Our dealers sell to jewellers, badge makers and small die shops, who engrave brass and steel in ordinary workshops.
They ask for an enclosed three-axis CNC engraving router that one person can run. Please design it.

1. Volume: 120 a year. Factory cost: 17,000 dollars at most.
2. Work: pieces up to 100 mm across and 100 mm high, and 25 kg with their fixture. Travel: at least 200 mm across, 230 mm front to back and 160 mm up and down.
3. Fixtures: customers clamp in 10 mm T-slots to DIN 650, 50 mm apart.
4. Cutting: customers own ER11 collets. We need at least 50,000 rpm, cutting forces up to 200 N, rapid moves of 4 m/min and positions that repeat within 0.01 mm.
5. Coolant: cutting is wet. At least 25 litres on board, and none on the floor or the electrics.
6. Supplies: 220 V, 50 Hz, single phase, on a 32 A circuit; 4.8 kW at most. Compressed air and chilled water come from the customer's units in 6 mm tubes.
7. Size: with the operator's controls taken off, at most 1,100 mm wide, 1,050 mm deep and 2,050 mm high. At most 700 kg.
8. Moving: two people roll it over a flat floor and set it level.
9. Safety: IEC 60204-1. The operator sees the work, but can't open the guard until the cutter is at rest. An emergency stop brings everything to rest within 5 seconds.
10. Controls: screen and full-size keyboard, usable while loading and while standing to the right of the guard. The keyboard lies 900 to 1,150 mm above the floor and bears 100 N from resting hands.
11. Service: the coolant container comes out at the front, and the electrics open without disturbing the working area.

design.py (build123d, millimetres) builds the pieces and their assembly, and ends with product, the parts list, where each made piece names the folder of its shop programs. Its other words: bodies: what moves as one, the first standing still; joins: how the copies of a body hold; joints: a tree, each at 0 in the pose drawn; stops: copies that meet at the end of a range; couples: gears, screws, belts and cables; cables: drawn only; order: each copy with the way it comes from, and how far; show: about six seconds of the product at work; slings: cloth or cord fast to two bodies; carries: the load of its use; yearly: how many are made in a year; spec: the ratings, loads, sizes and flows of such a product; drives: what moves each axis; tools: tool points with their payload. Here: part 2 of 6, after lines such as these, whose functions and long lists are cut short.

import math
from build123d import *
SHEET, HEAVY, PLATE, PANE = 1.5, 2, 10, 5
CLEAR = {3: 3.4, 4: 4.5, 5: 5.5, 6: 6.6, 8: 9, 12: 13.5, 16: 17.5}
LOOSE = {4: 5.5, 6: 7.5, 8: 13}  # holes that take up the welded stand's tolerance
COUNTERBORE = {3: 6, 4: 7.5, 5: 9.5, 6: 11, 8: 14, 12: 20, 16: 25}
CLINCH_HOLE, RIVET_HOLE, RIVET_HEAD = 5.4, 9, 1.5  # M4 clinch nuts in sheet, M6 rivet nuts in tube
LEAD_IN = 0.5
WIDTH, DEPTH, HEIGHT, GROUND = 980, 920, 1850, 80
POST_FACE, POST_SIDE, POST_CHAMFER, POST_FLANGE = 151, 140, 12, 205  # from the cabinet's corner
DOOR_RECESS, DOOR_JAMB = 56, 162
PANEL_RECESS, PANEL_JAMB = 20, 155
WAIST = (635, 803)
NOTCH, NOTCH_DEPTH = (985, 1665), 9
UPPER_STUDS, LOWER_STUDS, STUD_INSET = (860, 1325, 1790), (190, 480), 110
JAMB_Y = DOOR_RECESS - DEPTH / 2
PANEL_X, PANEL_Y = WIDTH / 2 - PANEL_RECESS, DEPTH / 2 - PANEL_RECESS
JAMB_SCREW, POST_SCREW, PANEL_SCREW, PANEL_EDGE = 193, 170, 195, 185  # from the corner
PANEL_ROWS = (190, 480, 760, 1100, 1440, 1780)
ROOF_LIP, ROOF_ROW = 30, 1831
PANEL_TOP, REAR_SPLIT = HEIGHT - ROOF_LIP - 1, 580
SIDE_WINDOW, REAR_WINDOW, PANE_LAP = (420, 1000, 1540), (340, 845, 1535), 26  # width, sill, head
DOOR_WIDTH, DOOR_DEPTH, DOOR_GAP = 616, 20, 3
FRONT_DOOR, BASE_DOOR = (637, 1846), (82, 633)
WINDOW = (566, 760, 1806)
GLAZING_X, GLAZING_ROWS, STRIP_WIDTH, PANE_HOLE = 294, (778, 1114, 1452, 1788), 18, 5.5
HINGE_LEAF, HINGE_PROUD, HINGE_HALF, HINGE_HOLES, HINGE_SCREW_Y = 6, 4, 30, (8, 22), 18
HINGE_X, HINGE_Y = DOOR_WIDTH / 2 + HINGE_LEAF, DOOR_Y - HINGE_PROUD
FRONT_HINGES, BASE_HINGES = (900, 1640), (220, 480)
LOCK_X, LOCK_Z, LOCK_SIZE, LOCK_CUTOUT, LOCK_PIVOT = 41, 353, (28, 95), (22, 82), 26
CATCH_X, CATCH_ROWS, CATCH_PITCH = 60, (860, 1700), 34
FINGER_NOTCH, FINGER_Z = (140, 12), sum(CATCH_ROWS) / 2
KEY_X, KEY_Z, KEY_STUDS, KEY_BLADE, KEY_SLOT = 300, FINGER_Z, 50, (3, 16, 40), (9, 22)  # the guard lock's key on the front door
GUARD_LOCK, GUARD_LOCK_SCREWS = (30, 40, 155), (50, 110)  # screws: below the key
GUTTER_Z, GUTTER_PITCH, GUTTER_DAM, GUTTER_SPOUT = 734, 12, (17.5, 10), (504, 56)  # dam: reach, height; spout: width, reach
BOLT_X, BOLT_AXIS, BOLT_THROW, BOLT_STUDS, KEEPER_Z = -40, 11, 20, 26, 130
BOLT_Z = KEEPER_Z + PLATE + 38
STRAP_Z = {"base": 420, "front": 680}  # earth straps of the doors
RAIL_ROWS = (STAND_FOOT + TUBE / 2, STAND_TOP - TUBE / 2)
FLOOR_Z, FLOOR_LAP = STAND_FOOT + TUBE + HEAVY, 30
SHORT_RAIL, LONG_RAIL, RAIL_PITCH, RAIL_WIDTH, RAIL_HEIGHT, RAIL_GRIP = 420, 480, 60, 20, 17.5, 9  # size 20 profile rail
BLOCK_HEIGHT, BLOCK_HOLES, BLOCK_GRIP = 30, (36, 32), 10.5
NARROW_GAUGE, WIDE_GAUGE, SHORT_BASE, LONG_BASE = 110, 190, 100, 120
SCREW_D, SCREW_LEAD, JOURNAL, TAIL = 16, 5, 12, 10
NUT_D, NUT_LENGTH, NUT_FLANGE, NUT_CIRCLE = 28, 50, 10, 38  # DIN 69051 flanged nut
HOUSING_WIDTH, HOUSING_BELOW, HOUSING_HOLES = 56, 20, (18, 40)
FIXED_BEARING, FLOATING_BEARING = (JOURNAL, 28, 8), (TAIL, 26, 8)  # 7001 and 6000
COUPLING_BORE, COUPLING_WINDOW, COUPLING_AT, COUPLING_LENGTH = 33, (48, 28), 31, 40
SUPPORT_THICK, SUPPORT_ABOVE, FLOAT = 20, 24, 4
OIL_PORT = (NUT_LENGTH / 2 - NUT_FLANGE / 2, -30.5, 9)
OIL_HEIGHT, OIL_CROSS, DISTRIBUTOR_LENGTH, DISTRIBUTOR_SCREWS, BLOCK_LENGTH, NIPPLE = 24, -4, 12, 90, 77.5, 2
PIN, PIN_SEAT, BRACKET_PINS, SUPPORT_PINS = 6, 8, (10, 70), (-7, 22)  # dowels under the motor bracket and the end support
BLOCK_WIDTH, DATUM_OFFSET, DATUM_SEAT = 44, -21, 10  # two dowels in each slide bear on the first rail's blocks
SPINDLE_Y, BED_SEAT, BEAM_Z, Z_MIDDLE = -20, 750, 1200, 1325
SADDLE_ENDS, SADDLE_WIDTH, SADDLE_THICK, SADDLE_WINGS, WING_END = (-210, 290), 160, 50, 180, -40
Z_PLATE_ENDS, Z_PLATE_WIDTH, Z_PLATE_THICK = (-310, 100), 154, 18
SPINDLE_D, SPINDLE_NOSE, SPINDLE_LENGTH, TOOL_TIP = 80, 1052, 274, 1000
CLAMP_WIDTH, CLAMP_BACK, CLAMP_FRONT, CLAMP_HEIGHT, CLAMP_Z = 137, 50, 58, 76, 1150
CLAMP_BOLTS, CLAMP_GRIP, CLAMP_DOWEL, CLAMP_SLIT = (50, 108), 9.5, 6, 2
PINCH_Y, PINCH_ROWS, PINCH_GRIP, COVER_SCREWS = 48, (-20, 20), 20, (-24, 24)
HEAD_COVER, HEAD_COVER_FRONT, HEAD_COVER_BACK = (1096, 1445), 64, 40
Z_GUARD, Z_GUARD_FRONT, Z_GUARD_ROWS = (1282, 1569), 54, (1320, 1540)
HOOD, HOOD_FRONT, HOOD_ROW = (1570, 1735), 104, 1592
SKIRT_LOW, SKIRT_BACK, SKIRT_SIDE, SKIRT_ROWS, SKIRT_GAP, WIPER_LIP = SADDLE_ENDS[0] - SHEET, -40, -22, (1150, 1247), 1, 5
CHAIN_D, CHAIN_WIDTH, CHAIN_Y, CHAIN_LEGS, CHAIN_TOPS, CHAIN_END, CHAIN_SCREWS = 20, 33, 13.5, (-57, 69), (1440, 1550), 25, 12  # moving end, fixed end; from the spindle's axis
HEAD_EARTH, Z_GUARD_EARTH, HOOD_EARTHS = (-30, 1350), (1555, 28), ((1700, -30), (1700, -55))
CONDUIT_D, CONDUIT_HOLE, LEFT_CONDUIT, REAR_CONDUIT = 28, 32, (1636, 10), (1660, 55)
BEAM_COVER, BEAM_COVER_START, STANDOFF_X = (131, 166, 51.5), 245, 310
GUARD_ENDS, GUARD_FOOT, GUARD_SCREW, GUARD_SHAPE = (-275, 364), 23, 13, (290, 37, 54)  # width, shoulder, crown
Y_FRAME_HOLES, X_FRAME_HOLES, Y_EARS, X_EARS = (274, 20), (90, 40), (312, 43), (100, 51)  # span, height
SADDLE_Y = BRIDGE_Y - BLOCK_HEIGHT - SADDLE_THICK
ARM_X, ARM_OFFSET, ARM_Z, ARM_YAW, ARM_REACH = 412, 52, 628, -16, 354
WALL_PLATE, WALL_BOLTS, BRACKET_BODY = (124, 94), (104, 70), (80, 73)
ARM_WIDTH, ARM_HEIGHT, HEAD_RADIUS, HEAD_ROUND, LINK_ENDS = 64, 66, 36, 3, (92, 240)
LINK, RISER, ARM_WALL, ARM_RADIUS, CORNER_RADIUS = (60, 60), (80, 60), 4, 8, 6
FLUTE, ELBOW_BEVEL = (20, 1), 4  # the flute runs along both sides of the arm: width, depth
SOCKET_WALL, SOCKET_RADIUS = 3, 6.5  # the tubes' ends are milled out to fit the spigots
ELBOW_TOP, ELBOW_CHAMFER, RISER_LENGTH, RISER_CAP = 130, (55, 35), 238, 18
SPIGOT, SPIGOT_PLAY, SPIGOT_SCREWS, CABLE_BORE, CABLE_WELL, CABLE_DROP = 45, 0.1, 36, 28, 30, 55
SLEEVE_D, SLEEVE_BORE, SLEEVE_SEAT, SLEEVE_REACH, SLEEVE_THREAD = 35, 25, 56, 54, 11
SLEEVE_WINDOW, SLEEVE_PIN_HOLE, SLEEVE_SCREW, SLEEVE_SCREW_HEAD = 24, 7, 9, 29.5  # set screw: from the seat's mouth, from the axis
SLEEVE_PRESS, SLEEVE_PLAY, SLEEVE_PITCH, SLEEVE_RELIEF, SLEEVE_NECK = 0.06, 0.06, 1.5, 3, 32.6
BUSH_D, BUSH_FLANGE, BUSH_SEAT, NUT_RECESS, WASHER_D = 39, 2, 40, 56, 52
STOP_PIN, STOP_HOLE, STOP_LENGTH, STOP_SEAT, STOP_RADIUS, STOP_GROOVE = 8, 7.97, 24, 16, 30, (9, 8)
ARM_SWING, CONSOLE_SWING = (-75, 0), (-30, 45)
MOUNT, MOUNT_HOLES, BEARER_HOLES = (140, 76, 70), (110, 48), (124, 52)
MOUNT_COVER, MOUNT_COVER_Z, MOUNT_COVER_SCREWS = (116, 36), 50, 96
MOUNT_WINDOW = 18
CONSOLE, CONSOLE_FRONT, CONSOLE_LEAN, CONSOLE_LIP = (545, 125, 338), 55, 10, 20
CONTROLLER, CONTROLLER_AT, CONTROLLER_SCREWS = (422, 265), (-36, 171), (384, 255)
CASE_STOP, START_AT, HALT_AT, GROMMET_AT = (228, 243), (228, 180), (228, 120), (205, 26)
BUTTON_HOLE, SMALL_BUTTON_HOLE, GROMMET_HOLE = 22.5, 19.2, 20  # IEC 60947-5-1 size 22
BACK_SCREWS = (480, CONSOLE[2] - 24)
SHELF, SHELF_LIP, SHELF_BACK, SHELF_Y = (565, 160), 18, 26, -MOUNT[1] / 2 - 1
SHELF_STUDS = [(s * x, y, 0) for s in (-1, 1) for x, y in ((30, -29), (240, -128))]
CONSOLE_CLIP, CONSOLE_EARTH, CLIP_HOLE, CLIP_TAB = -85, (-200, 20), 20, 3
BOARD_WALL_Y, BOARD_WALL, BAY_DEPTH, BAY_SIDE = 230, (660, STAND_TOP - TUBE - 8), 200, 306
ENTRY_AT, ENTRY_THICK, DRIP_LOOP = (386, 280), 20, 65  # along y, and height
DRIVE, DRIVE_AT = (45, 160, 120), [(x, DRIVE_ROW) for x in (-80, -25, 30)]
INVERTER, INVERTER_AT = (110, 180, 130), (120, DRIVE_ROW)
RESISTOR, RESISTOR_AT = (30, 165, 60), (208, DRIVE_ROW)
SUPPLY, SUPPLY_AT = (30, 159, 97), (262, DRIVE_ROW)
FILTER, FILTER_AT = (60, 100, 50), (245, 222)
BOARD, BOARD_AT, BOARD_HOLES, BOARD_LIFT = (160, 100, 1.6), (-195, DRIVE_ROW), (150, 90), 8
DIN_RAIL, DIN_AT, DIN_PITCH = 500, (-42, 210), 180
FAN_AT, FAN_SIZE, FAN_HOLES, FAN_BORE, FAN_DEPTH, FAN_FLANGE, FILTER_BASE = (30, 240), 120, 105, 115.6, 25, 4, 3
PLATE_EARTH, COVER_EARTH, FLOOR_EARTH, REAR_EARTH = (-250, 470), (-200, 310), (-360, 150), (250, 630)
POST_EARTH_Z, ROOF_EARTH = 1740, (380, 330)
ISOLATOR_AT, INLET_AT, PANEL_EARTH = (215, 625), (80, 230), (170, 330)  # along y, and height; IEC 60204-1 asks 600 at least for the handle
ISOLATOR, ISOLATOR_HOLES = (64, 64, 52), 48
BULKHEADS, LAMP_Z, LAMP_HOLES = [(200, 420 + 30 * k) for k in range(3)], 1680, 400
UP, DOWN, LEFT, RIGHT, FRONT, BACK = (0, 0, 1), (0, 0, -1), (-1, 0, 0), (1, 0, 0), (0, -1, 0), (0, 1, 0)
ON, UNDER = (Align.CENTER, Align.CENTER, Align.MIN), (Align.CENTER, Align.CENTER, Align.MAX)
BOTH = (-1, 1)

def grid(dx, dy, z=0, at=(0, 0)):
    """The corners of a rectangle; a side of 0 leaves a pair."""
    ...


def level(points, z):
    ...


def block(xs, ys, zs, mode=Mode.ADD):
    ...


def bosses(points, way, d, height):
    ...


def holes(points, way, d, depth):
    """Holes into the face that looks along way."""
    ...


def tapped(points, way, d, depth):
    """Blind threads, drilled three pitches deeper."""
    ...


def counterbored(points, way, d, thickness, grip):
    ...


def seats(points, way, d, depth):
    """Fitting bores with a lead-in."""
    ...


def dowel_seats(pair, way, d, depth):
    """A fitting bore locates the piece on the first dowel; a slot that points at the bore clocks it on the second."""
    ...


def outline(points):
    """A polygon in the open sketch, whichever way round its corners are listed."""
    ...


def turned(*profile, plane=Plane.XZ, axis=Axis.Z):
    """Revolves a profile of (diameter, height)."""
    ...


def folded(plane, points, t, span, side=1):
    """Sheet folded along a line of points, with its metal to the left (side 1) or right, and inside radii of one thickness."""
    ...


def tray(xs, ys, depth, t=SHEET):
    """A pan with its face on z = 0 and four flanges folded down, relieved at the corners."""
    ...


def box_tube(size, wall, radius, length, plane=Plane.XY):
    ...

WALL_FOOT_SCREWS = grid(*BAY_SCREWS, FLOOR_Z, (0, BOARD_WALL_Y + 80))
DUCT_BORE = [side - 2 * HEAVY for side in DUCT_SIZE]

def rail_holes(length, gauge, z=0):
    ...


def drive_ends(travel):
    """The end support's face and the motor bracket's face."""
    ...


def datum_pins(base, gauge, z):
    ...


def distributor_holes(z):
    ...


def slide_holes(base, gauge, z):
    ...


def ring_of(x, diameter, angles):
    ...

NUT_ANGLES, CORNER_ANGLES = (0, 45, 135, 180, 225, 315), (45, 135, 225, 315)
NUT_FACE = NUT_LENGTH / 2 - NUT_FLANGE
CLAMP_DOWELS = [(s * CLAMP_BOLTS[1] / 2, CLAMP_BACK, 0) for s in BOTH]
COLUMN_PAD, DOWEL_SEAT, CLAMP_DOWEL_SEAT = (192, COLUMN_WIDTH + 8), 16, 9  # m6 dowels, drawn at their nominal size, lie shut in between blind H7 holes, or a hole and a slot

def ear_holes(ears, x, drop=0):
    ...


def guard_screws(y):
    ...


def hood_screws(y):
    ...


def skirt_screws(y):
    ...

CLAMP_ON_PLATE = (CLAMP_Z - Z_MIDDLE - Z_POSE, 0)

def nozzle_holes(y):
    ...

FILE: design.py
def make_z_plate():
    with BuildPart() as plate:
        with BuildSketch():
            with Locations((sum(Z_PLATE_ENDS) / 2, 0)):
                RectangleRounded(Z_PLATE_ENDS[1] - Z_PLATE_ENDS[0], Z_PLATE_WIDTH, 5)
        extrude(amount=Z_PLATE_THICK)
        counterbored(slide_holes(LONG_BASE, NARROW_GAUGE, Z_PLATE_THICK), UP, 5, Z_PLATE_THICK, BLOCK_GRIP)
        seats(datum_pins(LONG_BASE, NARROW_GAUGE, 0), DOWN, PIN, DATUM_SEAT + 1)
        counterbored(grid(*CLAMP_BOLTS, 0, CLAMP_ON_PLATE), DOWN, 8, Z_PLATE_THICK, CLAMP_GRIP)
        seats(grid(0, CLAMP_BOLTS[1], Z_PLATE_THICK, CLAMP_ON_PLATE), UP, CLAMP_DOWEL, CLAMP_DOWEL_SEAT + 1)
        tapped(nozzle_holes(Z_PLATE_WIDTH / 2), BACK, 4, 10)
    return plate.part


def make_spindle_clamp():
    half = CLAMP_WIDTH / 2
    with BuildPart() as clamp:
        with BuildSketch():
            with Locations((0, (CLAMP_BACK - CLAMP_FRONT) / 2)):
                RectangleRounded(CLAMP_WIDTH, CLAMP_BACK + CLAMP_FRONT, 3)
        extrude(amount=CLAMP_HEIGHT / 2, both=True)
        seats([(0, 0, CLAMP_HEIGHT / 2)], UP, SPINDLE_D, CLAMP_HEIGHT)
        counterbored([(half, -PINCH_Y, z) for z in PINCH_ROWS], RIGHT, 8, half, PINCH_GRIP)
        tapped([(0, -PINCH_Y, z) for z in PINCH_ROWS], RIGHT, 8, 17)
        block((-CLAMP_SLIT / 2, CLAMP_SLIT / 2), (-CLAMP_FRONT, 0), (-CLAMP_HEIGHT / 2, CLAMP_HEIGHT / 2), Mode.SUBTRACT)
        tapped([(x, CLAMP_BACK, z) for z, x, _ in grid(*CLAMP_BOLTS)], BACK, 8, 18)
        dowel_seats(CLAMP_DOWELS, BACK, CLAMP_DOWEL, CLAMP_DOWEL_SEAT + 1)
        for s in BOTH:
            tapped([(s * half, 0, z) for z in COVER_SCREWS], (s, 0, 0), 4, 10)
    return clamp.part


# ---------------------------------------------------------------- Covers inside the cabinet

def arch(width, shoulder, crown, base=0, mode=Mode.ADD):
    """The section of a bellows or its guard, in the open sketch."""
    with BuildLine() as edge:
        Polyline((-width / 2, shoulder), (-width / 2, base), (width / 2, base), (width / 2, shoulder))
        if crown > shoulder:
            ThreePointArc((width / 2, shoulder), (0, crown), (-width / 2, shoulder))
        else:
            Line((width / 2, shoulder), (-width / 2, shoulder))
    make_face(edge.edges(), mode=mode)


def make_bed_guard():
    """The arched plate at each end of the Y bellows."""
    width, shoulder, crown = GUARD_SHAPE
    with BuildPart() as guard:
        folded(Plane.XZ, [(0, crown + 1), (0, 0), (GUARD_FOOT, 0)], HEAVY, (-width / 2, width / 2))
        with BuildSketch(Plane.YZ):
            arch(width, shoulder, crown)
        extrude(amount=GUARD_FOOT, mode=Mode.INTERSECT)
        holes(grid(0, WIDE_GAUGE, 0, (GUARD_SCREW, 0)), DOWN, CLEAR[5], HEAVY)
        holes(ear_holes(Y_FRAME_HOLES, 0), LEFT, CLEAR[4], HEAVY)
    return guard.part


def make_beam_cover():
    length, width, height = BEAM_COVER
    with BuildPart() as cover:
        tray((0, length), (-width / 2, width / 2), height - 1)
        block((0, SHEET), (-36, 36), (-height, 31 - height), Mode.SUBTRACT)  # the motor passes here
        holes(grid(0, NARROW_GAUGE, 0, (STANDOFF_X - BEAM_COVER_START, 0)), UP, CLEAR[5], SHEET)
        holes(ear_holes(X_FRAME_HOLES, 0, height), LEFT, CLEAR[4], SHEET)
    return cover.part


SHROUD = SADDLE_WIDTH / 2 + SHEET
HOOD_BACK = -SADDLE_THICK - 4
GUARD_STUD = (Z_GUARD_EARTH[0] - Z_MIDDLE, -SADDLE_WIDTH / 2, Z_GUARD_EARTH[1])
HOOD_STUDS = [(z - Z_MIDDLE, y, HOOD_BACK + SHEET) for z, y in HOOD_EARTHS]
HEAD_STUD = (-CLAMP_WIDTH / 2, HEAD_EARTH[0], HEAD_EARTH[1] - CLAMP_Z)
CHAIN_ROWS = [(k * CHAIN_SCREWS - CHAIN_END) / 2 for k in BOTH]
MOVING_END_HOLES = [(-CLAMP_WIDTH / 2 - CHAIN_LEGS[0], -CHAIN_WIDTH / 2 - 7, z) for z in CHAIN_ROWS]
FIXED_END_HOLES = [(0, SADDLE_Y - Z_GUARD_FRONT - SPINDLE_Y - CHAIN_Y, z) for z in CHAIN_ROWS]


def fixed_end_screws(z):
    return [(CHAIN_TOPS[1] + row - Z_MIDDLE, -CHAIN_LEGS[1], z) for row in CHAIN_ROWS]


def moving_end_screws(x):
    return [(x, CHAIN_Y + y, CHAIN_TOPS[0] + z - CLAMP_Z) for _, y, z in MOVING_END_HOLES]


def make_z_skirt():
    """Closes the Z ways from below and from both sides, up to the Z guard."""
    half, low, high, front = SADDLE_WINGS / 2, SKIRT_LOW, Z_GUARD[0] - Z_MIDDLE, BLOCK_HEIGHT - SKIRT_GAP
    with BuildPart() as skirt:
        folded(Plane.XY, [(high, -half), (low, -half), (low, half), (high, half)], SHEET, (SKIRT_SIDE, BLOCK_HEIGHT - WIPER_LIP))
        block((low - SHEET, low), (5 - half, half - 5), (SKIRT_BACK, 0))
        for s in BOTH:
            folded(Plane.YZ, [(s * half, 0), (s * half, front - SHEET), (s * (Z_PLATE_WIDTH / 2 + SKIRT_GAP), front - SHEET)], SHEET, (low + 4, high), -s)
            holes(skirt_screws(s * (half + SHEET)), (0, s, 0), CLEAR[4], SHEET)
    return skirt.part


def make_z_guard():
    with BuildPart() as guard:
        folded(Plane.YZ, [(SHROUD, -SADDLE_THICK), (SHROUD, Z_GUARD_FRONT), (-SHROUD, Z_GUARD_FRONT), (-SHROUD, -SADDLE_THICK)], SHEET, [z - Z_MIDDLE for z in Z_GUARD])
        for s in BOTH:
            holes(guard_screws(s * SHROUD), (0, s, 0), CLEAR[4], SHEET)
        holes(fixed_end_screws(Z_GUARD_FRONT), UP, CLEAR[4], SHEET)
        holes([GUARD_STUD], BACK, 4, SHEET)
    return guard.part


def make_motor_hood():
    with BuildPart() as hood:
        folded(Plane.YZ, [(SHROUD, HOOD_BACK), (SHROUD, HOOD_FRONT), (-SHROUD, HOOD_FRONT)], SHEET, [z - Z_MIDDLE for z in HOOD])
        holes(hood_screws(SHROUD), BACK, CLEAR[4], SHEET)
        holes([(LEFT_CONDUIT[0] - Z_MIDDLE, SHROUD, LEFT_CONDUIT[1])], BACK, CONDUIT_HOLE + 0.5, SHEET)
    return hood.part


def make_hood_side():  # welded on, as the brake can't fold so deep a channel
    with BuildPart() as side:
        block([z - Z_MIDDLE for z in HOOD], (-SHROUD, SHEET - SHROUD), (HOOD_BACK, HOOD_FRONT - SHEET))
        fillet(side.edges().filter_by(Axis.Y).group_by(Axis.Z)[0], 2 * SHEET)
        holes(hood_screws(-SHROUD), FRONT, CLEAR[4], SHEET)
    return side.part


def make_hood_lid():
    """Top and back of the hood, welded in between its sides."""
    low, high = (z - Z_MIDDLE for z in HOOD)
    half = SADDLE_WIDTH / 2
    with BuildPart() as lid:
        folded(Plane.XZ, [(low, HOOD_BACK), (high, HOOD_BACK), (high, HOOD_FRONT - SHEET)], SHEET, (-half, half))
        fillet(lid.edges().filter_by(Axis.X).group_by(Axis.Z)[-1], 2)
        holes([(REAR_CONDUIT[0] - Z_MIDDLE, REAR_CONDUIT[1], HOOD_BACK)], DOWN, CONDUIT_HOLE + 0.5, SHEET)
        holes(HOOD_STUDS, UP, 4, SHEET)
    return lid.part


def make_head_cover():
    half = CLAMP_WIDTH / 2 + SHEET
    with BuildPart() as cover:
        folded(Plane.XY, [(-half, HEAD_COVER_BACK), (-half, -HEAD_COVER_FRONT), (half, -HEAD_COVER_FRONT), (half, HEAD_COVER_BACK)], SHEET, [z - CLAMP_Z for z in HEAD_COVER])
        for s in BOTH:
            holes([(s * half, 0, z) for z in COVER_SCREWS], (s, 0, 0), CLEAR[4], SHEET)
        holes(moving_end_screws(-half), LEFT, CLEAR[4], SHEET)
        holes([HEAD_STUD], RIGHT, 4, SHEET)
        with BuildSketch(Plane.YZ.offset(-half)):  # the coolant hose passes here
            with Locations((HEAD_COVER_BACK, 105)):
                SlotOverall(64, 36)
        extrude(amount=SHEET, mode=Mode.SUBTRACT)
    return cover.part


# ---------------------------------------------------------------- Cabinet. A post's origin is its corner, on the floor

FRONT_POST = [(POST_FLANGE, DOOR_RECESS), (DOOR_JAMB, DOOR_RECESS), (POST_FACE + 1, SHEET), (POST_CHAMFER + 1, SHEET), (SHEET, POST_CHAMFER + 1), (SHEET, POST_SIDE), (PANEL_RECESS, PANEL_JAMB), (PANEL_RECESS, POST_FLANGE)]
REAR_POST = [(POST_FLANGE, PANEL_RECESS), (PANEL_JAMB, PANEL_RECESS), (POST_SIDE, 0), (POST_CHAMFER, 0)]
REAR_POST += [(y, x) for x, y in REAR_POST[::-1]]
FLANGE_ROWS = (*PANEL_ROWS, ROOF_ROW)
JAMB_ROWS = {1: [ROOF_ROW], -1: [ROOF_ROW, *[z + k * CATCH_PITCH / 2 for z in CATCH_ROWS for k in BOTH]]}
JAMB_STRAPS = {1: ("base", "front"), -1: ("base",)}


def panel_flange_holes(at):
    """In a post's flange; at(distance from the corner, height) gives the place and the way it looks."""
    way = at(0, 0)[1]
    holes([at(POST_SCREW, z)[0] for z in RAIL_ROWS], way, LOOSE[6], HEAVY)
    holes([at(PANEL_SCREW, z)[0] for z in FLANGE_ROWS], way, CLINCH_HOLE, HEAVY)


def arm_holes(y, depth):
    x = ARM_X - WIDTH / 2
    holes([(x + u, y, ARM_Z - WALL_PLATE[1] / 2 + v) for u, v, _ in grid(*WALL_BOLTS)], FRONT, LOOSE[8], depth)
    holes([(x, y, ARM_Z - CABLE_DROP)], FRONT, CABLE_BORE + 4, depth)


def front_post(s):
    """s is 1 on the left and -1 on the right: the way to the cabinet's middle."""
    folded(Plane.XY, [(s * x, y) for x, y in FRONT_POST], HEAVY, (GROUND, HEIGHT - SHEET), -s)
    block((s * (DOOR_JAMB + 4), s * POST_FLANGE), (0, POST_FLANGE), (HEIGHT - 5, HEIGHT), Mode.SUBTRACT)  # room for the roof's bends
    block((0, s * POST_FLANGE), (PANEL_JAMB + 4, POST_FLANGE), (HEIGHT - 5, HEIGHT), Mode.SUBTRACT)
    panel_flange_holes(lambda d, z: ((s * PANEL_RECESS, d, z), (-s, 0, 0)))
    holes([(s * JAMB_SCREW, DOOR_RECESS, z) for z in RAIL_ROWS], FRONT, LOOSE[6], HEAVY)
    holes([(s * PANEL_SCREW, DOOR_RECESS, z) for z in JAMB_ROWS[s]], FRONT, CLINCH_HOLE, HEAVY)
    holes([(s * PANEL_SCREW, DOOR_RECESS, STRAP_Z[door]) for door in JAMB_STRAPS[s]], FRONT, 4, HEAVY)
    holes([(s * STUD_INSET, SHEET, z) for z in LOWER_STUDS + UPPER_STUDS], FRONT, CLEAR[4], HEAVY)
    hinges = BASE_HINGES + FRONT_HINGES if s > 0 else BASE_HINGES
    holes([(s * (WIDTH / 2 - HINGE_X), DOOR_RECESS, z - s * h) for z in hinges for h in HINGE_HOLES], FRONT, LOOSE[4], HEAVY)


def make_left_post():
    with BuildPart() as post:
        front_post(1)
    return post.part


def make_right_post():
    with BuildPart() as post:
        front_post(-1)
        arm_holes(SHEET, HEAVY)
        holes([(KEY_X - WIDTH / 2, DOOR_RECESS, KEY_Z - drop) for drop in GUARD_LOCK_SCREWS], FRONT, LOOSE[4], HEAVY)
        with Locations((KEY_X - WIDTH / 2, DOOR_RECESS + HEAVY / 2, KEY_Z)):
            Box(KEY_SLOT[0], HEAVY, KEY_SLOT[1], mode=Mode.SUBTRACT)
    return post.part


def make_rear_post():
    with BuildPart() as post:
        folded(Plane.XY, REAR_POST, HEAVY, (GROUND, HEIGHT - SHEET), -1)
        block((PANEL_JAMB + 4, POST_FLANGE), (0, POST_FLANGE), (HEIGHT - 5, HEIGHT), Mode.SUBTRACT)
        block((0, POST_FLANGE), (PANEL_JAMB + 4, POST_FLANGE), (HEIGHT - 5, HEIGHT), Mode.SUBTRACT)
        panel_flange_holes(lambda d, z: ((PANEL_RECESS, d, z), LEFT))
        panel_flange_holes(lambda d, z: ((d, PANEL_RECESS, z), FRONT))
        holes([(PANEL_RECESS, PANEL_SCREW, POST_EARTH_Z)], LEFT, 4, HEAVY)
    return post.part


def post_cover(s, span, studs):
    folded(Plane.XY, [(s * POST_FACE, 0), (s * POST_CHAMFER, 0), (0, POST_CHAMFER), (0, POST_SIDE - 2)], SHEET, span, -s)
    holes([(s * STUD_INSET, 0, z) for z in studs], FRONT, 4, SHEET)


def upper_cover(s):
    with BuildPart() as cover:
        post_cover(s, (WAIST[1], HEIGHT - SHEET), UPPER_STUDS)
        with BuildSketch(Plane.XZ):
            edge, inner = s * POST_FACE, s * (POST_FACE - NOTCH_DEPTH)
            outline([(edge, NOTCH[0]), (inner, NOTCH[0] + 2 * NOTCH_DEPTH), (inner, NOTCH[1] - 2 * NOTCH_DEPTH), (edge, NOTCH[1])])
        extrude(amount=-SHEET, mode=Mode.SUBTRACT)
    return cover.part


def make_upper_left_cover():
    return upper_cover(1)


def make_upper_right_cover():
    return upper_cover(-1)


def make_lower_left_cover():
    with BuildPart() as cover:
        post_cover(1, (GROUND, WAIST[0]), LOWER_STUDS)
    return cover.part


def make_lower_right_cover():
    with BuildPart() as cover:
        post_cover(-1, (GROUND, WAIST[0]), LOWER_STUDS)
        arm_holes(0, SHEET)
    return cover.part


def roof_screws(z):
    """Places and the way they look, side by side."""
    x, y = WIDTH / 2 - PANEL_SCREW, DEPTH / 2 - PANEL_SCREW
    sides = [([(s * (PANEL_X + SHEET), k * y, z) for k in BOTH], (s, 0, 0)) for s in BOTH]
    return sides + [([(k * x, JAMB_Y - SHEET, z) for k in BOTH], FRONT), ([(k * x, PANEL_Y + SHEET, z) for k in BOTH], BACK)]


def make_roof():
    """Ears close the posts; between them the edges are folded down."""
    x, front, rear = PANEL_X + SHEET, JAMB_Y - SHEET, PANEL_Y + SHEET
    across, along = WIDTH / 2 - DOOR_JAMB - 5, DEPTH / 2 - PANEL_JAMB - 5
    with BuildPart() as roof:
        folded(Plane.XZ, [(-x, -ROOF_LIP), (-x, 0), (x, 0), (x, -ROOF_LIP)], SHEET, (-along, along), -1)
        folded(Plane.YZ, [(front, -ROOF_LIP), (front, 0), (rear, 0), (rear, -ROOF_LIP)], SHEET, (-across, across), -1)
        with BuildSketch():
            with Locations((0, (front + rear) / 2)):
                Rectangle(2 * x - 10, rear - front - 10)
            for k, jamb, recess, face in ((-1, DOOR_JAMB, DOOR_RECESS, POST_FACE + 1), (1, PANEL_JAMB, PANEL_RECESS, POST_SIDE)):
                ear = [(jamb, PANEL_JAMB), (jamb, recess), (face, 0), (POST_CHAMFER, 0), (0, POST_CHAMFER), (0, POST_SIDE), (PANEL_RECESS, PANEL_JAMB)]
                for s in BOTH:
                    outline([(s * (WIDTH / 2 - a), k * (DEPTH / 2 - b)) for a, b in ear])
        extrude(amount=-SHEET)
        for points, way in roof_screws(ROOF_ROW - HEIGHT):
            holes(points, way, LOOSE[4], SHEET)
        holes([(*ROOF_EARTH, 0)], UP, 4, SHEET)
    return roof.part


# Panels and doors lie with their outer face on z = 0; y is the height above the floor.

def window_studs(window, z=0):
    width, sill, head = window
    return [(s * (width + PANE_LAP) / 2, y, z) for s in BOTH for y in (sill, (sill + head) / 2, head)]


def cut_window(window, radius):
    width, sill, head = window
    with BuildSketch() as opening:
        with Locations((0, (sill + head) / 2)):
            RectangleRounded(width, head - sill, radius)
    extrude(opening.sketch, -SHEET, mode=Mode.SUBTRACT)


def cut_vents(at, columns, rows):
    with BuildSketch() as vents:
        with Locations(at):
            with GridLocations(56, 12, columns, rows):
                SlotOverall(50, 6)
    extrude(vents.sketch, -SHEET, mode=Mode.SUBTRACT)


def panel_screws(span, rows):
    return [(s * (span / 2 - PANEL_SCREW), y, 0) for s in BOTH for y in rows]


def wall_panel(span, bottom, window):
    half = span / 2 - PANEL_EDGE
    folded(Plane.YZ, [(bottom, 0), (PANEL_TOP, 0), (PANEL_TOP, -20)], SHEET, (-half, half), -1)
    for s in BOTH:
        block((s * (span / 2 - POST_FLANGE - 3), s * half), (PANEL_TOP - 4, PANEL_TOP), (-20, 0), Mode.SUBTRACT)
    cut_window(window, 20)
    holes(window_studs(window), UP, 4, SHEET)
    holes(panel_screws(span, [y for y in PANEL_ROWS if y > bottom]), UP, LOOSE[4], SHEET)


def make_left_panel():
    with BuildPart() as panel:
        wall_panel(DEPTH, GROUND, SIDE_WINDOW)
        holes([(-ISOLATOR_AT[0], ISOLATOR_AT[1], 0)], UP, BUTTON_HOLE, SHEET)
        holes(grid(ISOLATOR_HOLES, ISOLATOR_HOLES, 0, (-ISOLATOR_AT[0], ISOLATOR_AT[1])), UP, CLEAR[4], SHEET)
        holes([(-INLET_AT[0], INLET_AT[1], 0)], UP, 25.5, SHEET)
        holes([(-PANEL_EARTH[0], PANEL_EARTH[1], 0)], UP, 4, SHEET)
    return panel.part


def make_right_panel():
    with BuildPart() as panel:
        wall_panel(DEPTH, GROUND, SIDE_WINDOW)
        holes([(*PANEL_EARTH, 0)], UP, 4, SHEET)
        holes(grid(LAMP_HOLES, 0, 0, (0, LAMP_Z)), UP, CLEAR[4], SHEET)
        holes(level(BULKHEADS, 0), UP, 14.5, SHEET)
    return panel.part


def make_rear_panel():
    with BuildPart() as panel:
        wall_panel(WIDTH, REAR_SPLIT + 1, REAR_WINDOW)
        holes([(*REAR_EARTH, 0)], UP, 4, SHEET)
    return panel.part


def make_rear_cover():
    with BuildPart() as cover:
        with BuildSketch():
            with Locations((0, (GROUND + REAR_SPLIT) / 2)):
                RectangleRounded(WIDTH - 2 * PANEL_EDGE, REAR_SPLIT - GROUND, 3)
        extrude(amount=-SHEET)
        cut_vents((0, 415), 9, 13)
        holes([(*FAN_AT, 0)], UP, FAN_BORE, SHEET)
        holes(grid(FAN_HOLES, FAN_HOLES, 0, FAN_AT), UP, CLEAR[4], SHEET)
        holes([(*COVER_EARTH, 0)], UP, 4, SHEET)
        holes(panel_screws(WIDTH, PANEL_ROWS[:2]), UP, LOOSE[4], SHEET)
    return cover.part


def wall_pane(window):
    width, sill, head = window
    with BuildPart() as pane:
        with BuildSketch():
            with Locations((0, (sill + head) / 2)):
                RectangleRounded(width + 2 * PANE_LAP, head - sill + 2 * PANE_LAP, 10)
        extrude(amount=-PANE)
        holes(window_studs(window), UP, PANE_HOLE, PANE)
    return pane.part


def make_side_pane():
    return wall_pane(SIDE_WINDOW)


def make_rear_pane():
    return wall_pane(REAR_WINDOW)


GLAZING_STUDS = [(s * GLAZING_X, y, 0) for s in BOTH for y in GLAZING_ROWS]
DOOR_KEY_STUDS = grid(0, KEY_STUDS, 0, (GLAZING_X, KEY_Z))
GLAZING_HEIGHT, GLAZING_MIDDLE = WINDOW[2] - WINDOW[1] + 28, (WINDOW[1] + WINDOW[2]) / 2


def door_strap(s, hinges):
    """Where a door's earth stud stands, inside its hinged edge."""
    return -s * (DOOR_WIDTH / 2 - SHEET), STRAP_Z["front" if hinges == FRONT_HINGES else "base"], -12


def door_hinge_holes(s, hinges):
    holes([door_strap(s, hinges)], (s, 0, 0), 4, SHEET)
    holes([(-s * DOOR_WIDTH / 2, y + s * h, HINGE_PROUD - HINGE_SCREW_Y) for y in hinges for h in HINGE_HOLES], (-s, 0, 0), CLEAR[4], SHEET)


def make_front_door():
    with BuildPart() as door:
        tray((-DOOR_WIDTH / 2, DOOR_WIDTH / 2), FRONT_DOOR, DOOR_DEPTH)
        cut_window(WINDOW, 3)
        holes(GLAZING_STUDS + DOOR_KEY_STUDS, UP, 4, SHEET)
        door_hinge_holes(1, FRONT_HINGES)
        with BuildSketch(Plane.YZ.offset(DOOR_WIDTH / 2)):  # fingers reach behind the door here
            with Locations((FINGER_Z, -DOOR_DEPTH)):
                SlotOverall(FINGER_NOTCH[0], 2 * FINGER_NOTCH[1])
        extrude(amount=-SHEET, mode=Mode.SUBTRACT)
    return door.part

def make_door_gutter():
    """Catches what runs down the pane over the door's whole width, and sheds it over the funnel; dams close it in front of the jambs."""
    def down(reach):
        return reach, -reach * math.tan(math.radians(GUTTER_PITCH))

    inside, spout, (dam, height) = DOOR_WIDTH / 2 - SHEET, GUTTER_SPOUT[0] / 2, GUTTER_DAM
    with BuildPart() as gutter:
        folded(Plane.YZ, [(0, height), (0, 0), down(dam - 5)], SHEET, (SHEET - inside, inside - SHEET))
        folded(Plane.YZ, [down(4), down(GUTTER_SPOUT[1])], SHEET, (-spout, spout))
        for span in ((-inside, -spout - HEAVY), (spout + HEAVY, inside)):
            folded(Plane.YZ, [down(4), down(dam), (dam, down(dam)[1] + height)], SHEET, span)
    return gutter.part


def make_door_pane():
    with BuildPart() as pane:
        with BuildSketch():
            with Locations((0, GLAZING_MIDDLE)):
                RectangleRounded(2 * GLAZING_X + STRIP_WIDTH, GLAZING_HEIGHT, 6)
        extrude(amount=-PANE)
        holes(GLAZING_STUDS + DOOR_KEY_STUDS, UP, PANE_HOLE, PANE)
    return pane.part


def make_glazing_strip():
    with BuildPart() as strip:
        with BuildSketch():
            RectangleRounded(STRIP_WIDTH, GLAZING_HEIGHT, 4)
        extrude(amount=-SHEET)
        holes([(0, y - GLAZING_MIDDLE, 0) for x, y, _ in GLAZING_STUDS + DOOR_KEY_STUDS if x > 0], UP, CLEAR[4], SHEET)
    return strip.part


def make_left_door():
    with BuildPart() as door:
        tray((-DOOR_WIDTH / 2, -DOOR_GAP / 2), BASE_DOOR, DOOR_DEPTH)
        door_hinge_holes(1, BASE_HINGES)
        holes(grid(BOLT_STUDS, 0, 0, (BOLT_X, BOLT_Z)), UP, 4, SHEET)
    return door.part


def make_right_door():
    with BuildPart() as door:
        tray((DOOR_GAP / 2, DOOR_WIDTH / 2), BASE_DOOR, DOOR_DEPTH)
        door_hinge_holes(-1, BASE_HINGES)
        with BuildSketch():
            with Locations((LOCK_X, LOCK_Z)):
                SlotOverall(LOCK_CUTOUT[1], LOCK_CUTOUT[0], rotation=90)
        extrude(amount=-SHEET, mode=Mode.SUBTRACT)
    return door.part


# ---------------------------------------------------------------- Console arm

def stop_groove(angles, amount):
    """The stop pin meets its ends at these angles."""
    spare = math.degrees((STOP_GROOVE[0] - STOP_PIN) / 2 / STOP_RADIUS)
    with BuildSketch() as groove:
        with BuildLine(mode=Mode.PRIVATE) as path:
            CenterArc((0, 0), STOP_RADIUS, angles[0] + spare, angles[1] - angles[0] - 2 * spare)
        SlotArc(path.edge(), STOP_GROOVE[0])
    extrude(groove.sketch, amount, dir=UP, mode=Mode.SUBTRACT)


def spigot(plane, tube):
    """Plugs into a tube of the arm."""
    with BuildPart() as plug:
        with BuildSketch(plane):
            RectangleRounded(*[side - 2 * SOCKET_WALL - SPIGOT_PLAY for side in tube], SOCKET_RADIUS + 0.5)
        extrude(amount=SPIGOT)
        chamfer(plug.faces().sort_by(Axis(plane.origin, plane.z_dir))[-1].edges(), 2 * LEAD_IN)
    add(plug.part)


def socket(plane, tube):
    """Takes a spigot."""
    with BuildSketch(plane) as bore:
        RectangleRounded(*[side - 2 * SOCKET_WALL for side in tube], SOCKET_RADIUS)
    extrude(bore.sketch, SPIGOT + 1, mode=Mode.SUBTRACT)


def flutes(width, line):
    """On both sides of a piece of the arm, along a line of (x, z)."""
    with BuildSketch(Plane.XZ.offset(width / 2 - FLUTE[1]), Plane.XZ.offset(-width / 2)) as flute:
        for a, b in zip(line, line[1:]):
            SlotCenterPoint(((a[0] + b[0]) / 2, (a[1] + b[1]) / 2), b, FLUTE[0])
    extrude(flute.sketch, FLUTE[1], dir=FRONT, mode=Mode.SUBTRACT)


SPIGOT_SIDE = LINK[0] / 2 - SOCKET_WALL - SPIGOT_PLAY / 2
HEAD_FLUTE, LINK_FLUTE = ([(x, ARM_HEIGHT / 2) for x in ends] for ends in ((HEAD_RADIUS + 4, LINK_ENDS[0]), LINK_ENDS))
ELBOW_FLUTE = [(LINK_ENDS[1] - ARM_REACH, ARM_HEIGHT / 2), (-24, ARM_HEIGHT / 2), (12, 56)]


def make_wall_bracket():
    width, height = BRACKET_BODY
    with BuildPart() as bracket:
        with BuildSketch() as plan:
            Circle(width / 2)
            Rectangle(width, ARM_OFFSET, align=(Align.CENTER, Align.MIN))
        extrude(amount=-height)
        block((-WALL_PLATE[0] / 2, WALL_PLATE[0] / 2), (ARM_OFFSET - PLATE, ARM_OFFSET), (-WALL_PLATE[1], 0))
        seats([(0, 0, 0)], UP, BUSH_D, BUSH_SEAT)
        holes([(0, 0, -height)], DOWN, NUT_RECESS, height - BUSH_SEAT)
        holes([(0, ARM_OFFSET, -CABLE_DROP)], BACK, CABLE_BORE, ARM_OFFSET)
        holes([(x, ARM_OFFSET, z - WALL_PLATE[1] / 2) for x, z, _ in grid(*WALL_BOLTS)], BACK, CLEAR[8], PLATE)
        stop_groove([ARM_YAW + a for a in ARM_SWING], -STOP_GROOVE[1])
    return bracket.part


def link_screws(x, y):
    return [(x, y, (ARM_HEIGHT + k * SPIGOT_SCREWS) / 2) for k in BOTH]


def riser_screws(x, y, z):
    return [(x + k * SPIGOT_SCREWS * 0.7, y, z) for k in BOTH]


def make_swivel_head():
    end = LINK_ENDS[0]
    with BuildPart() as head:
        with BuildSketch() as plan:
            Circle(HEAD_RADIUS)
            Rectangle(end, ARM_WIDTH, align=(Align.MIN, Align.CENTER))
            fillet(plan.vertices().filter_by_position(Axis.X, 1, HEAD_RADIUS - 1), 20)
        extrude(amount=ARM_HEIGHT)
        fillet(head.faces().sort_by(Axis.Z)[-1].edges().filter_by_position(Axis.X, -HEAD_RADIUS - 1, end - 1), HEAD_ROUND)
        spigot(Plane((end, 0, ARM_HEIGHT / 2), x_dir=BACK, z_dir=RIGHT), LINK)
        seats([(0, 0, 0)], DOWN, SLEEVE_D, SLEEVE_SEAT)
        holes([(0, HEAD_RADIUS, SLEEVE_SCREW)], BACK, 6, HEAD_RADIUS)
        flutes(ARM_WIDTH, HEAD_FLUTE)
        holes([(end + SPIGOT, 0, ARM_HEIGHT / 2)], RIGHT, CABLE_BORE, end + SPIGOT)
        seats([(STOP_RADIUS, 0, 0)], DOWN, STOP_HOLE, STOP_SEAT)
        tapped(link_screws(end + SPIGOT / 2, SPIGOT_SIDE), BACK, 6, 11)
    return head.part


def make_arm_link():
    start, end = LINK_ENDS
    with BuildPart() as link:
        box_tube(LINK, ARM_WALL, ARM_RADIUS, end - start, Plane((start, 0, ARM_HEIGHT / 2), x_dir=BACK, z_dir=RIGHT))
        for x, way in zip(LINK_ENDS, (RIGHT, LEFT)):
            socket(Plane((x, 0, ARM_HEIGHT / 2), x_dir=BACK, z_dir=way), LINK)
        flutes(LINK[0], LINK_FLUTE)
        holes(link_screws(start + SPIGOT / 2, LINK[0] / 2) + link_screws(end - SPIGOT / 2, LINK[0] / 2), BACK, CLEAR[6], SOCKET_WALL)
    return link.part


def make_elbow():
    """Its origin lies under the riser's middle."""
    start, half = LINK_ENDS[1] - ARM_REACH, RISER[0] / 2 + 1
    with BuildPart() as elbow:
        with BuildSketch(Plane.XZ) as side:
            outline([(start, 0), (half - ELBOW_CHAMFER[0], 0), (half, ELBOW_CHAMFER[1]), (half, ELBOW_TOP), (-half, ELBOW_TOP), (-half, ARM_HEIGHT), (start, ARM_HEIGHT)])
            fillet(side.vertices().sort_by_distance((-half, ARM_HEIGHT, 0))[0], 12)
        extrude(amount=ARM_WIDTH / 2, both=True)
        sides = [edge for face in elbow.faces().filter_by(Plane.XZ) for edge in face.edges()]
        chamfer([edge for edge in sides if edge.center().Z < ELBOW_CHAMFER[1] / 2 + 1 or edge.center().X > half - 1], ELBOW_BEVEL)
        flutes(ARM_WIDTH, ELBOW_FLUTE)
        spigot(Plane((start, 0, ARM_HEIGHT / 2), x_dir=BACK, z_dir=LEFT), LINK)
        spigot(Plane.XY.offset(ELBOW_TOP), RISER)
        holes([(start - SPIGOT, 0, ARM_HEIGHT / 2)], LEFT, CABLE_BORE, SPIGOT - start)
        holes([(0, 0, ELBOW_TOP + SPIGOT)], UP, CABLE_WELL, ELBOW_TOP + SPIGOT - ARM_HEIGHT / 2 + 8)
        tapped(link_screws(start - SPIGOT / 2, SPIGOT_SIDE) + riser_screws(0, SPIGOT_SIDE, ELBOW_TOP + SPIGOT / 2), BACK, 6, 11)
    return elbow.part


def make_riser():
    with BuildPart() as riser:
        box_tube(RISER, ARM_WALL, ARM_RADIUS, RISER_LENGTH)
        for z, way in ((0, UP), (RISER_LENGTH, DOWN)):
            socket(Plane((0, 0, z), x_dir=RIGHT, z_dir=way), RISER)
            holes(riser_screws(0, RISER[1] / 2, z + way[2] * SPIGOT / 2), BACK, CLEAR[6], SOCKET_WALL)
    return riser.part


def make_riser_cap():
    with BuildPart() as cap:
        with BuildSketch():
            RectangleRounded(RISER[0] + 2, ARM_WIDTH, CORNER_RADIUS)
        extrude(amount=RISER_CAP)
        spigot(Plane((0, 0, 0), x_dir=RIGHT, z_dir=DOWN), RISER)
        holes([(0, 0, RISER_CAP)], UP, CABLE_BORE, RISER_CAP + SPIGOT)
        seats([(0, 0, RISER_CAP)], UP, SLEEVE_D, SLEEVE_SEAT)
        holes([(0, ARM_WIDTH / 2, RISER_CAP - SLEEVE_SCREW)], BACK, 6, ARM_WIDTH / 2)
        seats([(STOP_RADIUS, 0, RISER_CAP)], UP, STOP_HOLE, STOP_SEAT)
        tapped(riser_screws(0, SPIGOT_SIDE, -SPIGOT / 2), BACK, 6, 11)
    return cap.part


def make_pivot_sleeve():
    """Hollow, with a window for the cables: pressed in below z = 0 and pinned by a set screw, then the journal, a relief and M35 x 1.5."""
    press, journal, thread = SLEEVE_D + SLEEVE_PRESS, SLEEVE_D - SLEEVE_PLAY, SLEEVE_REACH - SLEEVE_THREAD
    with BuildPart() as sleeve:
        turned((SLEEVE_BORE, -SLEEVE_SEAT), (press - 2, -SLEEVE_SEAT), (press, 1 - SLEEVE_SEAT), (press, 0), (journal, 0), (journal, thread - SLEEVE_RELIEF), (SLEEVE_NECK, thread - SLEEVE_RELIEF),
               (SLEEVE_NECK, thread), (SLEEVE_D, thread), (SLEEVE_D, SLEEVE_REACH - 1), (SLEEVE_D - 2, SLEEVE_REACH), (SLEEVE_BORE, SLEEVE_REACH))
        holes([(press / 2, 0, -ARM_HEIGHT / 2)], RIGHT, SLEEVE_WINDOW, press / 2)
        holes([(0, -press / 2, -SLEEVE_SCREW)], FRONT, SLEEVE_PIN_HOLE, press / 2)
    return sleeve.part


def make_friction_washer():
    with BuildPart() as washer:
        Cylinder(WASHER_D / 2, HEAVY, align=ON)
        Hole(SLEEVE_D / 2 + 0.2)
    return washer.part


def mount_cover_screws(y):
    return [(s * MOUNT_COVER_SCREWS / 2, y, MOUNT_COVER_Z - 4) for s in BOTH]


def make_mount_cover():
    with BuildPart() as cover:
        with BuildSketch():
            with Locations((0, MOUNT_COVER_Z)):
                RectangleRounded(*MOUNT_COVER, 3)
        extrude(amount=SHEET)
        holes([(x, z, 0) for x, _, z in mount_cover_screws(0)], DOWN, CLEAR[5], SHEET)
    return cover.part


def make_console_mount():
    width, depth, height = MOUNT
    with BuildPart() as mount:
        with BuildSketch():
            RectangleRounded(width, depth, CORNER_RADIUS)
        extrude(amount=height)
        seats([(0, 0, 0)], DOWN, BUSH_D, BUSH_SEAT)
        holes([(0, 0, height)], UP, NUT_RECESS, height - BUSH_SEAT)
        stop_groove([-a for a in CONSOLE_SWING[::-1]], STOP_GROOVE[1])
        tapped(grid(*MOUNT_HOLES, height), UP, 6, 12)
        tapped(grid(*BEARER_HOLES), DOWN, 6, 12)
        holes([(0, -depth / 2, MOUNT_COVER_Z + 4)], FRONT, MOUNT_WINDOW, depth / 2)  # the cables are guided in through here
        tapped(mount_cover_screws(-depth / 2), FRONT, 5, 10)
    return mount.part


# ---------------------------------------------------------------- Console

CONSOLE_REAR = CONSOLE[1] - CONSOLE_FRONT
CONSOLE_SECTION = [(CONSOLE_REAR, 0), (-CONSOLE_FRONT, 0), (CONSOLE[2] * math.tan(math.radians(CONSOLE_LEAN)) - CONSOLE_FRONT, CONSOLE[2]), (CONSOLE_REAR, CONSOLE[2])]
CONSOLE_FACE = Plane(Pos(0, -CONSOLE_FRONT, 0) * Rot(90 - CONSOLE_LEAN, 0, 0))


def controller_screws(z):
    return grid(*CONTROLLER_SCREWS, z, CONTROLLER_AT) + grid(0, CONTROLLER_SCREWS[1], z, CONTROLLER_AT)


def back_screws(y):
    return [(k * BACK_SCREWS[0] / 2, y, (CONSOLE[2] + s * BACK_SCREWS[1]) / 2) for k in (-1, 0, 1) for s in BOTH]


def make_console_case():
    half = CONSOLE[0] / 2 - HEAVY
    with BuildPart() as case:
        folded(Plane.YZ, [(CONSOLE_REAR, CONSOLE_LIP), *CONSOLE_SECTION, (CONSOLE_REAR, CONSOLE[2] - CONSOLE_LIP)], HEAVY, (-half, half), -1)
        with BuildSketch(CONSOLE_FACE):
            with Locations(CONTROLLER_AT):
                RectangleRounded(CONTROLLER[0] - 24, CONTROLLER[1] - 24, 3)
            with Locations(CASE_STOP, START_AT, HALT_AT):
                Circle(BUTTON_HOLE / 2)
            with Locations(GROMMET_AT):
                Circle(GROMMET_HOLE / 2)
            with Locations(*controller_screws(0)):
                Circle(CLINCH_HOLE / 2)
        extrude(amount=-HEAVY, mode=Mode.SUBTRACT)
        holes([(0, 0, 0)], DOWN, NUT_RECESS, HEAVY)
        holes(grid(*MOUNT_HOLES), DOWN, CLEAR[6], HEAVY)
        holes([(CONSOLE_CLIP, CLIP_HOLE, 0), (*CONSOLE_EARTH, 0)], DOWN, 4, HEAVY)
        holes(back_screws(CONSOLE_REAR), BACK, CLINCH_HOLE, HEAVY)
    return case.part


def make_console_side():
    with BuildPart() as side:
        with BuildSketch() as shape:
            outline(CONSOLE_SECTION)
            fillet(shape.vertices(), 2 * HEAVY)
        extrude(amount=HEAVY / 2, both=True)
    return side.part


def make_console_back():
    with BuildPart() as back:
        with BuildSketch():
            with Locations((0, CONSOLE[2] / 2)):
                RectangleRounded(CONSOLE[0] - 2, CONSOLE[2] - 6, 4)
        extrude(amount=-SHEET)
        cut_vents((0, 250), 5, 3)
        holes([(x, z, 0) for x, _, z in back_screws(0)], UP, CLEAR[4], SHEET)
    return back.part


def make_keyboard_shelf():
    """Its origin is the middle of its rear edge, on its upper face."""
    width, depth = SHELF
    with BuildPart() as shelf:
        folded(Plane.YZ, [(-HEAVY, SHELF_BACK), (-HEAVY, 0), (-depth, 0), (-depth, -SHELF_LIP)], HEAVY, (5 - width / 2, width / 2 - 5))
        folded(Plane.XZ, [(-width / 2, -SHELF_LIP), (-width / 2, 0), (width / 2, 0), (width / 2, -SHELF_LIP)], HEAVY, (16, depth - 5), -1)
        holes(SHELF_STUDS, UP, 4, HEAVY)
    return shelf.part


def make_shelf_bearer():
    """A fork under the console mount, clear of the riser, with an arm to each front corner of the shelf."""
    with BuildPart() as bearer:
        with BuildSketch() as plan:
            half = [(53, -53), (53, MOUNT[1] / 2), (76, MOUNT[1] / 2), (76, -48), (265, -168), (253, -188), (64, -83)]
            outline(half + [(-x, y) for x, y in half[::-1]])
            fillet(plan.vertices(), 6)
        extrude(amount=-PLATE)
        holes(grid(*BEARER_HOLES), UP, CLEAR[6], PLATE)
        holes([(x, y + SHELF_Y, 0) for x, y, _ in SHELF_STUDS], UP, CLEAR[4], PLATE)
    return bearer.part


# ---------------------------------------------------------------- Electrical plate and board

def lug_holes(size, at=(0, 0), z=0):
    return grid(0, size[1] + 12, z, at)


def board_holes(z=0, at=(0, 0)):
    return grid(*BOARD_HOLES, z, at) + grid(0, BOARD_HOLES[1], z, at)


PLATE_UNITS = [*[(DRIVE, at) for at in DRIVE_AT], (INVERTER, INVERTER_AT), (RESISTOR, RESISTOR_AT), (SUPPLY, SUPPLY_AT), (FILTER, FILTER_AT)]


def rail_screws(z=0, at=(0, 0)):
    return [(at[0] + k * DIN_PITCH, at[1], z) for k in (-1, 0, 1)]


def make_electrical_plate():
    """Back, roof and floor of the electrical bay; its ends are welded in, and the rear cover closes it."""
    width, top = BOARD_WALL
    with BuildPart() as plate:
        folded(Plane.YZ, [(top, BAY_DEPTH), (top, -HEAVY), (FLOOR_Z, -HEAVY), (FLOOR_Z, BAY_DEPTH)], HEAVY, (-width / 2, width / 2), -1)
        holes([p for size, at in PLATE_UNITS for p in lug_holes(size, at)] + rail_screws(0, DIN_AT), UP, CLINCH_HOLE, HEAVY)
        holes([(*PLATE_EARTH, 0)], UP, 4, HEAVY)
        holes(board_holes(0, BOARD_AT), UP, 4.2, HEAVY)
        holes([(x, FLOOR_Z, y - BOARD_WALL_Y) for x, y, _ in WALL_FOOT_SCREWS], FRONT, LOOSE[4], HEAVY)
    return plate.part


def make_bay_end():
    """x runs toward the rear, and y is the height above the floor."""
    with BuildPart() as end:
        with BuildSketch() as shape:
            with Locations((BOARD_WALL_Y, FLOOR_Z + HEAVY)):
                Rectangle(BAY_DEPTH, BOARD_WALL[1] - FLOOR_Z - 2 * HEAVY, align=Align.MIN)
            fillet(shape.vertices().group_by(Axis.X)[0], HEAVY)
            with Locations(ENTRY_AT):
                RectangleRounded(*DUCT_BORE, HEAVY, mode=Mode.SUBTRACT)
        extrude(amount=HEAVY / 2, both=True)
    return end.part


def make_interface_board():
    with BuildPart() as board:
        Box(*BOARD, align=ON)
        holes(board_holes(), DOWN, 3.2, BOARD[2])
    return board.part


# ---------------------------------------------------------------- Standard parts

CAP_HEADS = {3: (5.5, 2.5), 4: (7, 3), 5: (8.5, 4), 6: (10, 5), 8: (13, 6), 12: (18, 10), 16: (24, 14)}  # ISO 4762: head, key
BUTTON_HEADS = {3: (5.7, 1.65, 2), 4: (7.6, 2.2, 2.5), 5: (9.5, 2.75, 3), 6: (10.5, 3.3, 4)}  # ISO 7380: head, height, key


def hexagon(across, z0, z1, mode=Mode.ADD):
    with BuildSketch(Plane.XY.offset(z0)) as section:
        RegularPolygon(across / 2, 6, major_radius=False)
    extrude(section.sketch, z1 - z0, mode=mode)


def along_x(*profile):
    turned(*profile, plane=Plane.YX, axis=Axis.X)


def make_cap_screw(d, length):
    head, key = CAP_HEADS[d]
    with BuildPart() as screw:
        turned((0, -length), (0.76 * d, -length), (d, 0.12 * d - length), (d, 0), (head, 0), (head, d), (0, d))
        hexagon(key, 0.45 * d, d, Mode.SUBTRACT)
    return screw.part


def make_button_screw(d, length):
    head, height, key = BUTTON_HEADS[d]
    with BuildPart() as screw:
        turned((0, -length), (0.76 * d, -length), (d, 0.12 * d - length), (d, 0), (head, 0), (0.92 * head, 0.4 * height), (0.45 * head, height), (0, height))
        hexagon(key, 0.4 * height, height, Mode.SUBTRACT)
    return screw.part


def make_nut():
    with BuildPart() as nut:
        hexagon(7, 0, 3.2)
        with Locations((0, 0, 3.2)):
            Cone(3.3, 2.8, 1.8, align=ON)
        Hole(2)
    return nut.part


def make_clinch_nut():
    with BuildPart() as nut:
        turned((4, -0.9), (CLINCH_HOLE, -0.9), (CLINCH_HOLE, 0), (7.9, 0), (7.9, 2), (4, 2))
    return nut.part


def make_rivet_nut():
    """Set, it fills its hole; the collar that folds out behind the wall is left off."""
    with BuildPart() as nut:
        turned((7.2, RIVET_HEAD), (13, RIVET_HEAD), (13, 0), (RIVET_HOLE, 0), (RIVET_HOLE, -16), (RIVET_HOLE - 1, -16.5), (6, -16.5), (6, -10), (7.2, -10))
    return nut.part


def make_set_screw(d, length):
    with BuildPart() as screw:
        turned((0, -length), (0.8 * d, -length), (d, 0.1 * d - length), (d, 0), (0, 0))
        hexagon(d / 2, -d, 0, Mode.SUBTRACT)
    return screw.part


def make_stud(length):
    with BuildPart() as stud:
        turned((0, 0), (4, 0), (4, length - 0.5), (3.1, length), (0, length))
    return stud.part


def make_dowel(d, length):
    with BuildPart() as dowel:
        Cylinder(d / 2, length, align=ON)
        chamfer(dowel.edges().filter_by(GeomType.CIRCLE), d / 10)
    return dowel.part


def make_ring(bore, outside, height):
    with BuildPart() as ring:
        turned((bore, 0), (outside, 0), (outside, height), (bore, height))
    return ring.part


def raceway(d, width):
    return [(d, 0), (d, 0.3 * width), (d + 4, 0.3 * width), (d + 4, 0.7 * width), (d, 0.7 * width), (d, width)]


def make_inner_ring(bore, outside, width):
    with BuildPart() as ring:
        turned((bore, width), (bore, 0), *raceway(bore + 5, width))
    return ring.part


def make_outer_ring(bore, outside, width):
    with BuildPart() as ring:
        turned((outside, width), (outside, 0), (outside - 5, 0), (outside - 5, 0.4), (bore + 5.1, 0.4), *raceway(bore + 5.1, width)[1:-1], (bore + 5.1, width - 0.4), (outside - 5, width - 0.4), (outside - 5, width))
    return ring.part


PANEL_NUTS = {14: (17, 4), 19: (22, 2.5), 20: (24, 3), 25: (30, 3.5), 32: (36, 4)}  # across flats, height


def make_gland_nut(d):
    with BuildPart() as nut:
        hexagon(PANEL_NUTS[d][0], 0, PANEL_NUTS[d][1])
        Hole(d / 2)
    return nut.part


def make_gland(d, bore, height):
    with BuildPart() as gland:
        turned((0, -10), (d, -10), (d, 0), (d + 4, 0), (d + 4, height - 3), (d, height), (0, height))
        hexagon(d + 5, 0, 6)
        Hole(bore / 2)
    return gland.part


def make_cover_standoff():
    height = BEAM_COVER[2] - SHEET
    with BuildPart() as standoff:
        hexagon(10, 0, height)
        bosses([(0, 0, 0)], DOWN, 5, 10)
        holes([(0, 0, height)], UP, 5, 12)
    return standoff.part


# ---------------------------------------------------------------- Bought units of the axes

def rail_bar(length, play, mode):
    half, waist, top = RAIL_WIDTH / 2 + play, 7.3 + play, RAIL_HEIGHT + play
    with BuildSketch(Plane.YZ) as section:
        side = [(half, 0), (half, 8), (waist, 10), (waist, 12), (half, 14), (half, top - 1), (half - 1, top)]
        outline(side + [(-y, z) for y, z in side[::-1]])
    extrude(section.sketch, length / 2, both=True, mode=mode)


def make_guide_rail(length):
    with BuildPart() as rail:
        rail_bar(length, 0, Mode.ADD)
        holes(rail_holes(length, 0, RAIL_HEIGHT), UP, 6, RAIL_HEIGHT)
        holes(rail_holes(length, 0, RAIL_HEIGHT), UP, COUNTERBORE[5], RAIL_HEIGHT - RAIL_GRIP)
    return rail.part


def make_guide_block():
    with BuildPart() as runner:
        block((-25.25, 25.25), (-BLOCK_WIDTH / 2, BLOCK_WIDTH / 2), (4.6, BLOCK_HEIGHT))
        block((-BLOCK_LENGTH / 2, BLOCK_LENGTH / 2), (-21.3, 21.3), (4.6, BLOCK_HEIGHT - 1.3))  # end caps with wipers
        bosses([(BLOCK_LENGTH / 2, 0, OIL_HEIGHT)], RIGHT, 7, NIPPLE)  # oil inlet
        rail_bar(80, 0.05, Mode.SUBTRACT)
        holes(grid(*BLOCK_HOLES, BLOCK_HEIGHT), UP, 5, 6)
    return runner.part


def make_oil_distributor(gauge):
    """Hangs under a slide between two blocks, and meters oil to both and to the ball nut; spare outlets are plugged."""
    xs, inner = (-DISTRIBUTOR_LENGTH / 2, DISTRIBUTOR_LENGTH / 2), HOUSING_WIDTH / 2 + 0.5
    with BuildPart() as distributor:
        block(xs, (inner, gauge / 2 + 8), (RAIL_HEIGHT + 1.5, BLOCK_HEIGHT))
        block(xs, (inner, inner + 10), (2, BLOCK_HEIGHT))
        holes(distributor_holes(BLOCK_HEIGHT)[1:], UP, 5, 7)
    return distributor.part


JOURNAL_END, DRIVE_END = 30, 45


def make_ball_screw(travel):
    tail, head = drive_ends(travel)
    tail -= FLOAT
    groove = tail - FLOATING_BEARING[2]
    with BuildPart() as screw:
        along_x((0, tail - 11), (TAIL - 1, tail - 11), (TAIL, tail - 10.5), (TAIL, groove - 1.1), (9.6, groove - 1.1), (9.6, groove), (TAIL, groove), (TAIL, tail), (SCREW_D - 1.6, tail), (SCREW_D, tail + 0.8),
                (SCREW_D, head), (JOURNAL, head), (JOURNAL, head + JOURNAL_END), (TAIL, head + JOURNAL_END), (TAIL, head + DRIVE_END - 0.5), (TAIL - 1, head + DRIVE_END), (0, head + DRIVE_END))
    return screw.part


def make_ball_nut():
    end = NUT_LENGTH / 2
    with BuildPart() as nut:
        along_x((SCREW_D + 0.4, -end), (NUT_D - 1.6, -end), (NUT_D, 0.8 - end), (NUT_D, NUT_FACE), (48, NUT_FACE), (48, end), (SCREW_D + 0.4, end))
        block((-end, end), (-25, 25), (-HOUSING_BELOW, HOUSING_BELOW), Mode.INTERSECT)
        bosses([(OIL_PORT[0], OIL_PORT[1] - 2, OIL_PORT[2])], BACK, 7, 13)  # oil elbow
        holes(ring_of(end, NUT_CIRCLE, NUT_ANGLES), RIGHT, CLEAR[5], NUT_FLANGE)
    return nut.part


def make_bearing_nut():
    with BuildPart() as nut:
        Cylinder(8.25, 5, align=ON)
        hexagon(19, 5, 13)
        Hole(JOURNAL / 2)
    return nut.part


def make_circlip():
    with BuildPart() as clip:
        turned((9.6, 0), (13.2, 0), (13.2, 1), (9.6, 1))
        block((0, 8), (-0.6, 0.6), (0, 1), Mode.SUBTRACT)
    return clip.part


HUB_SCREWS = [(7, 10, 4), (COUPLING_LENGTH - 8, 10, 4)]
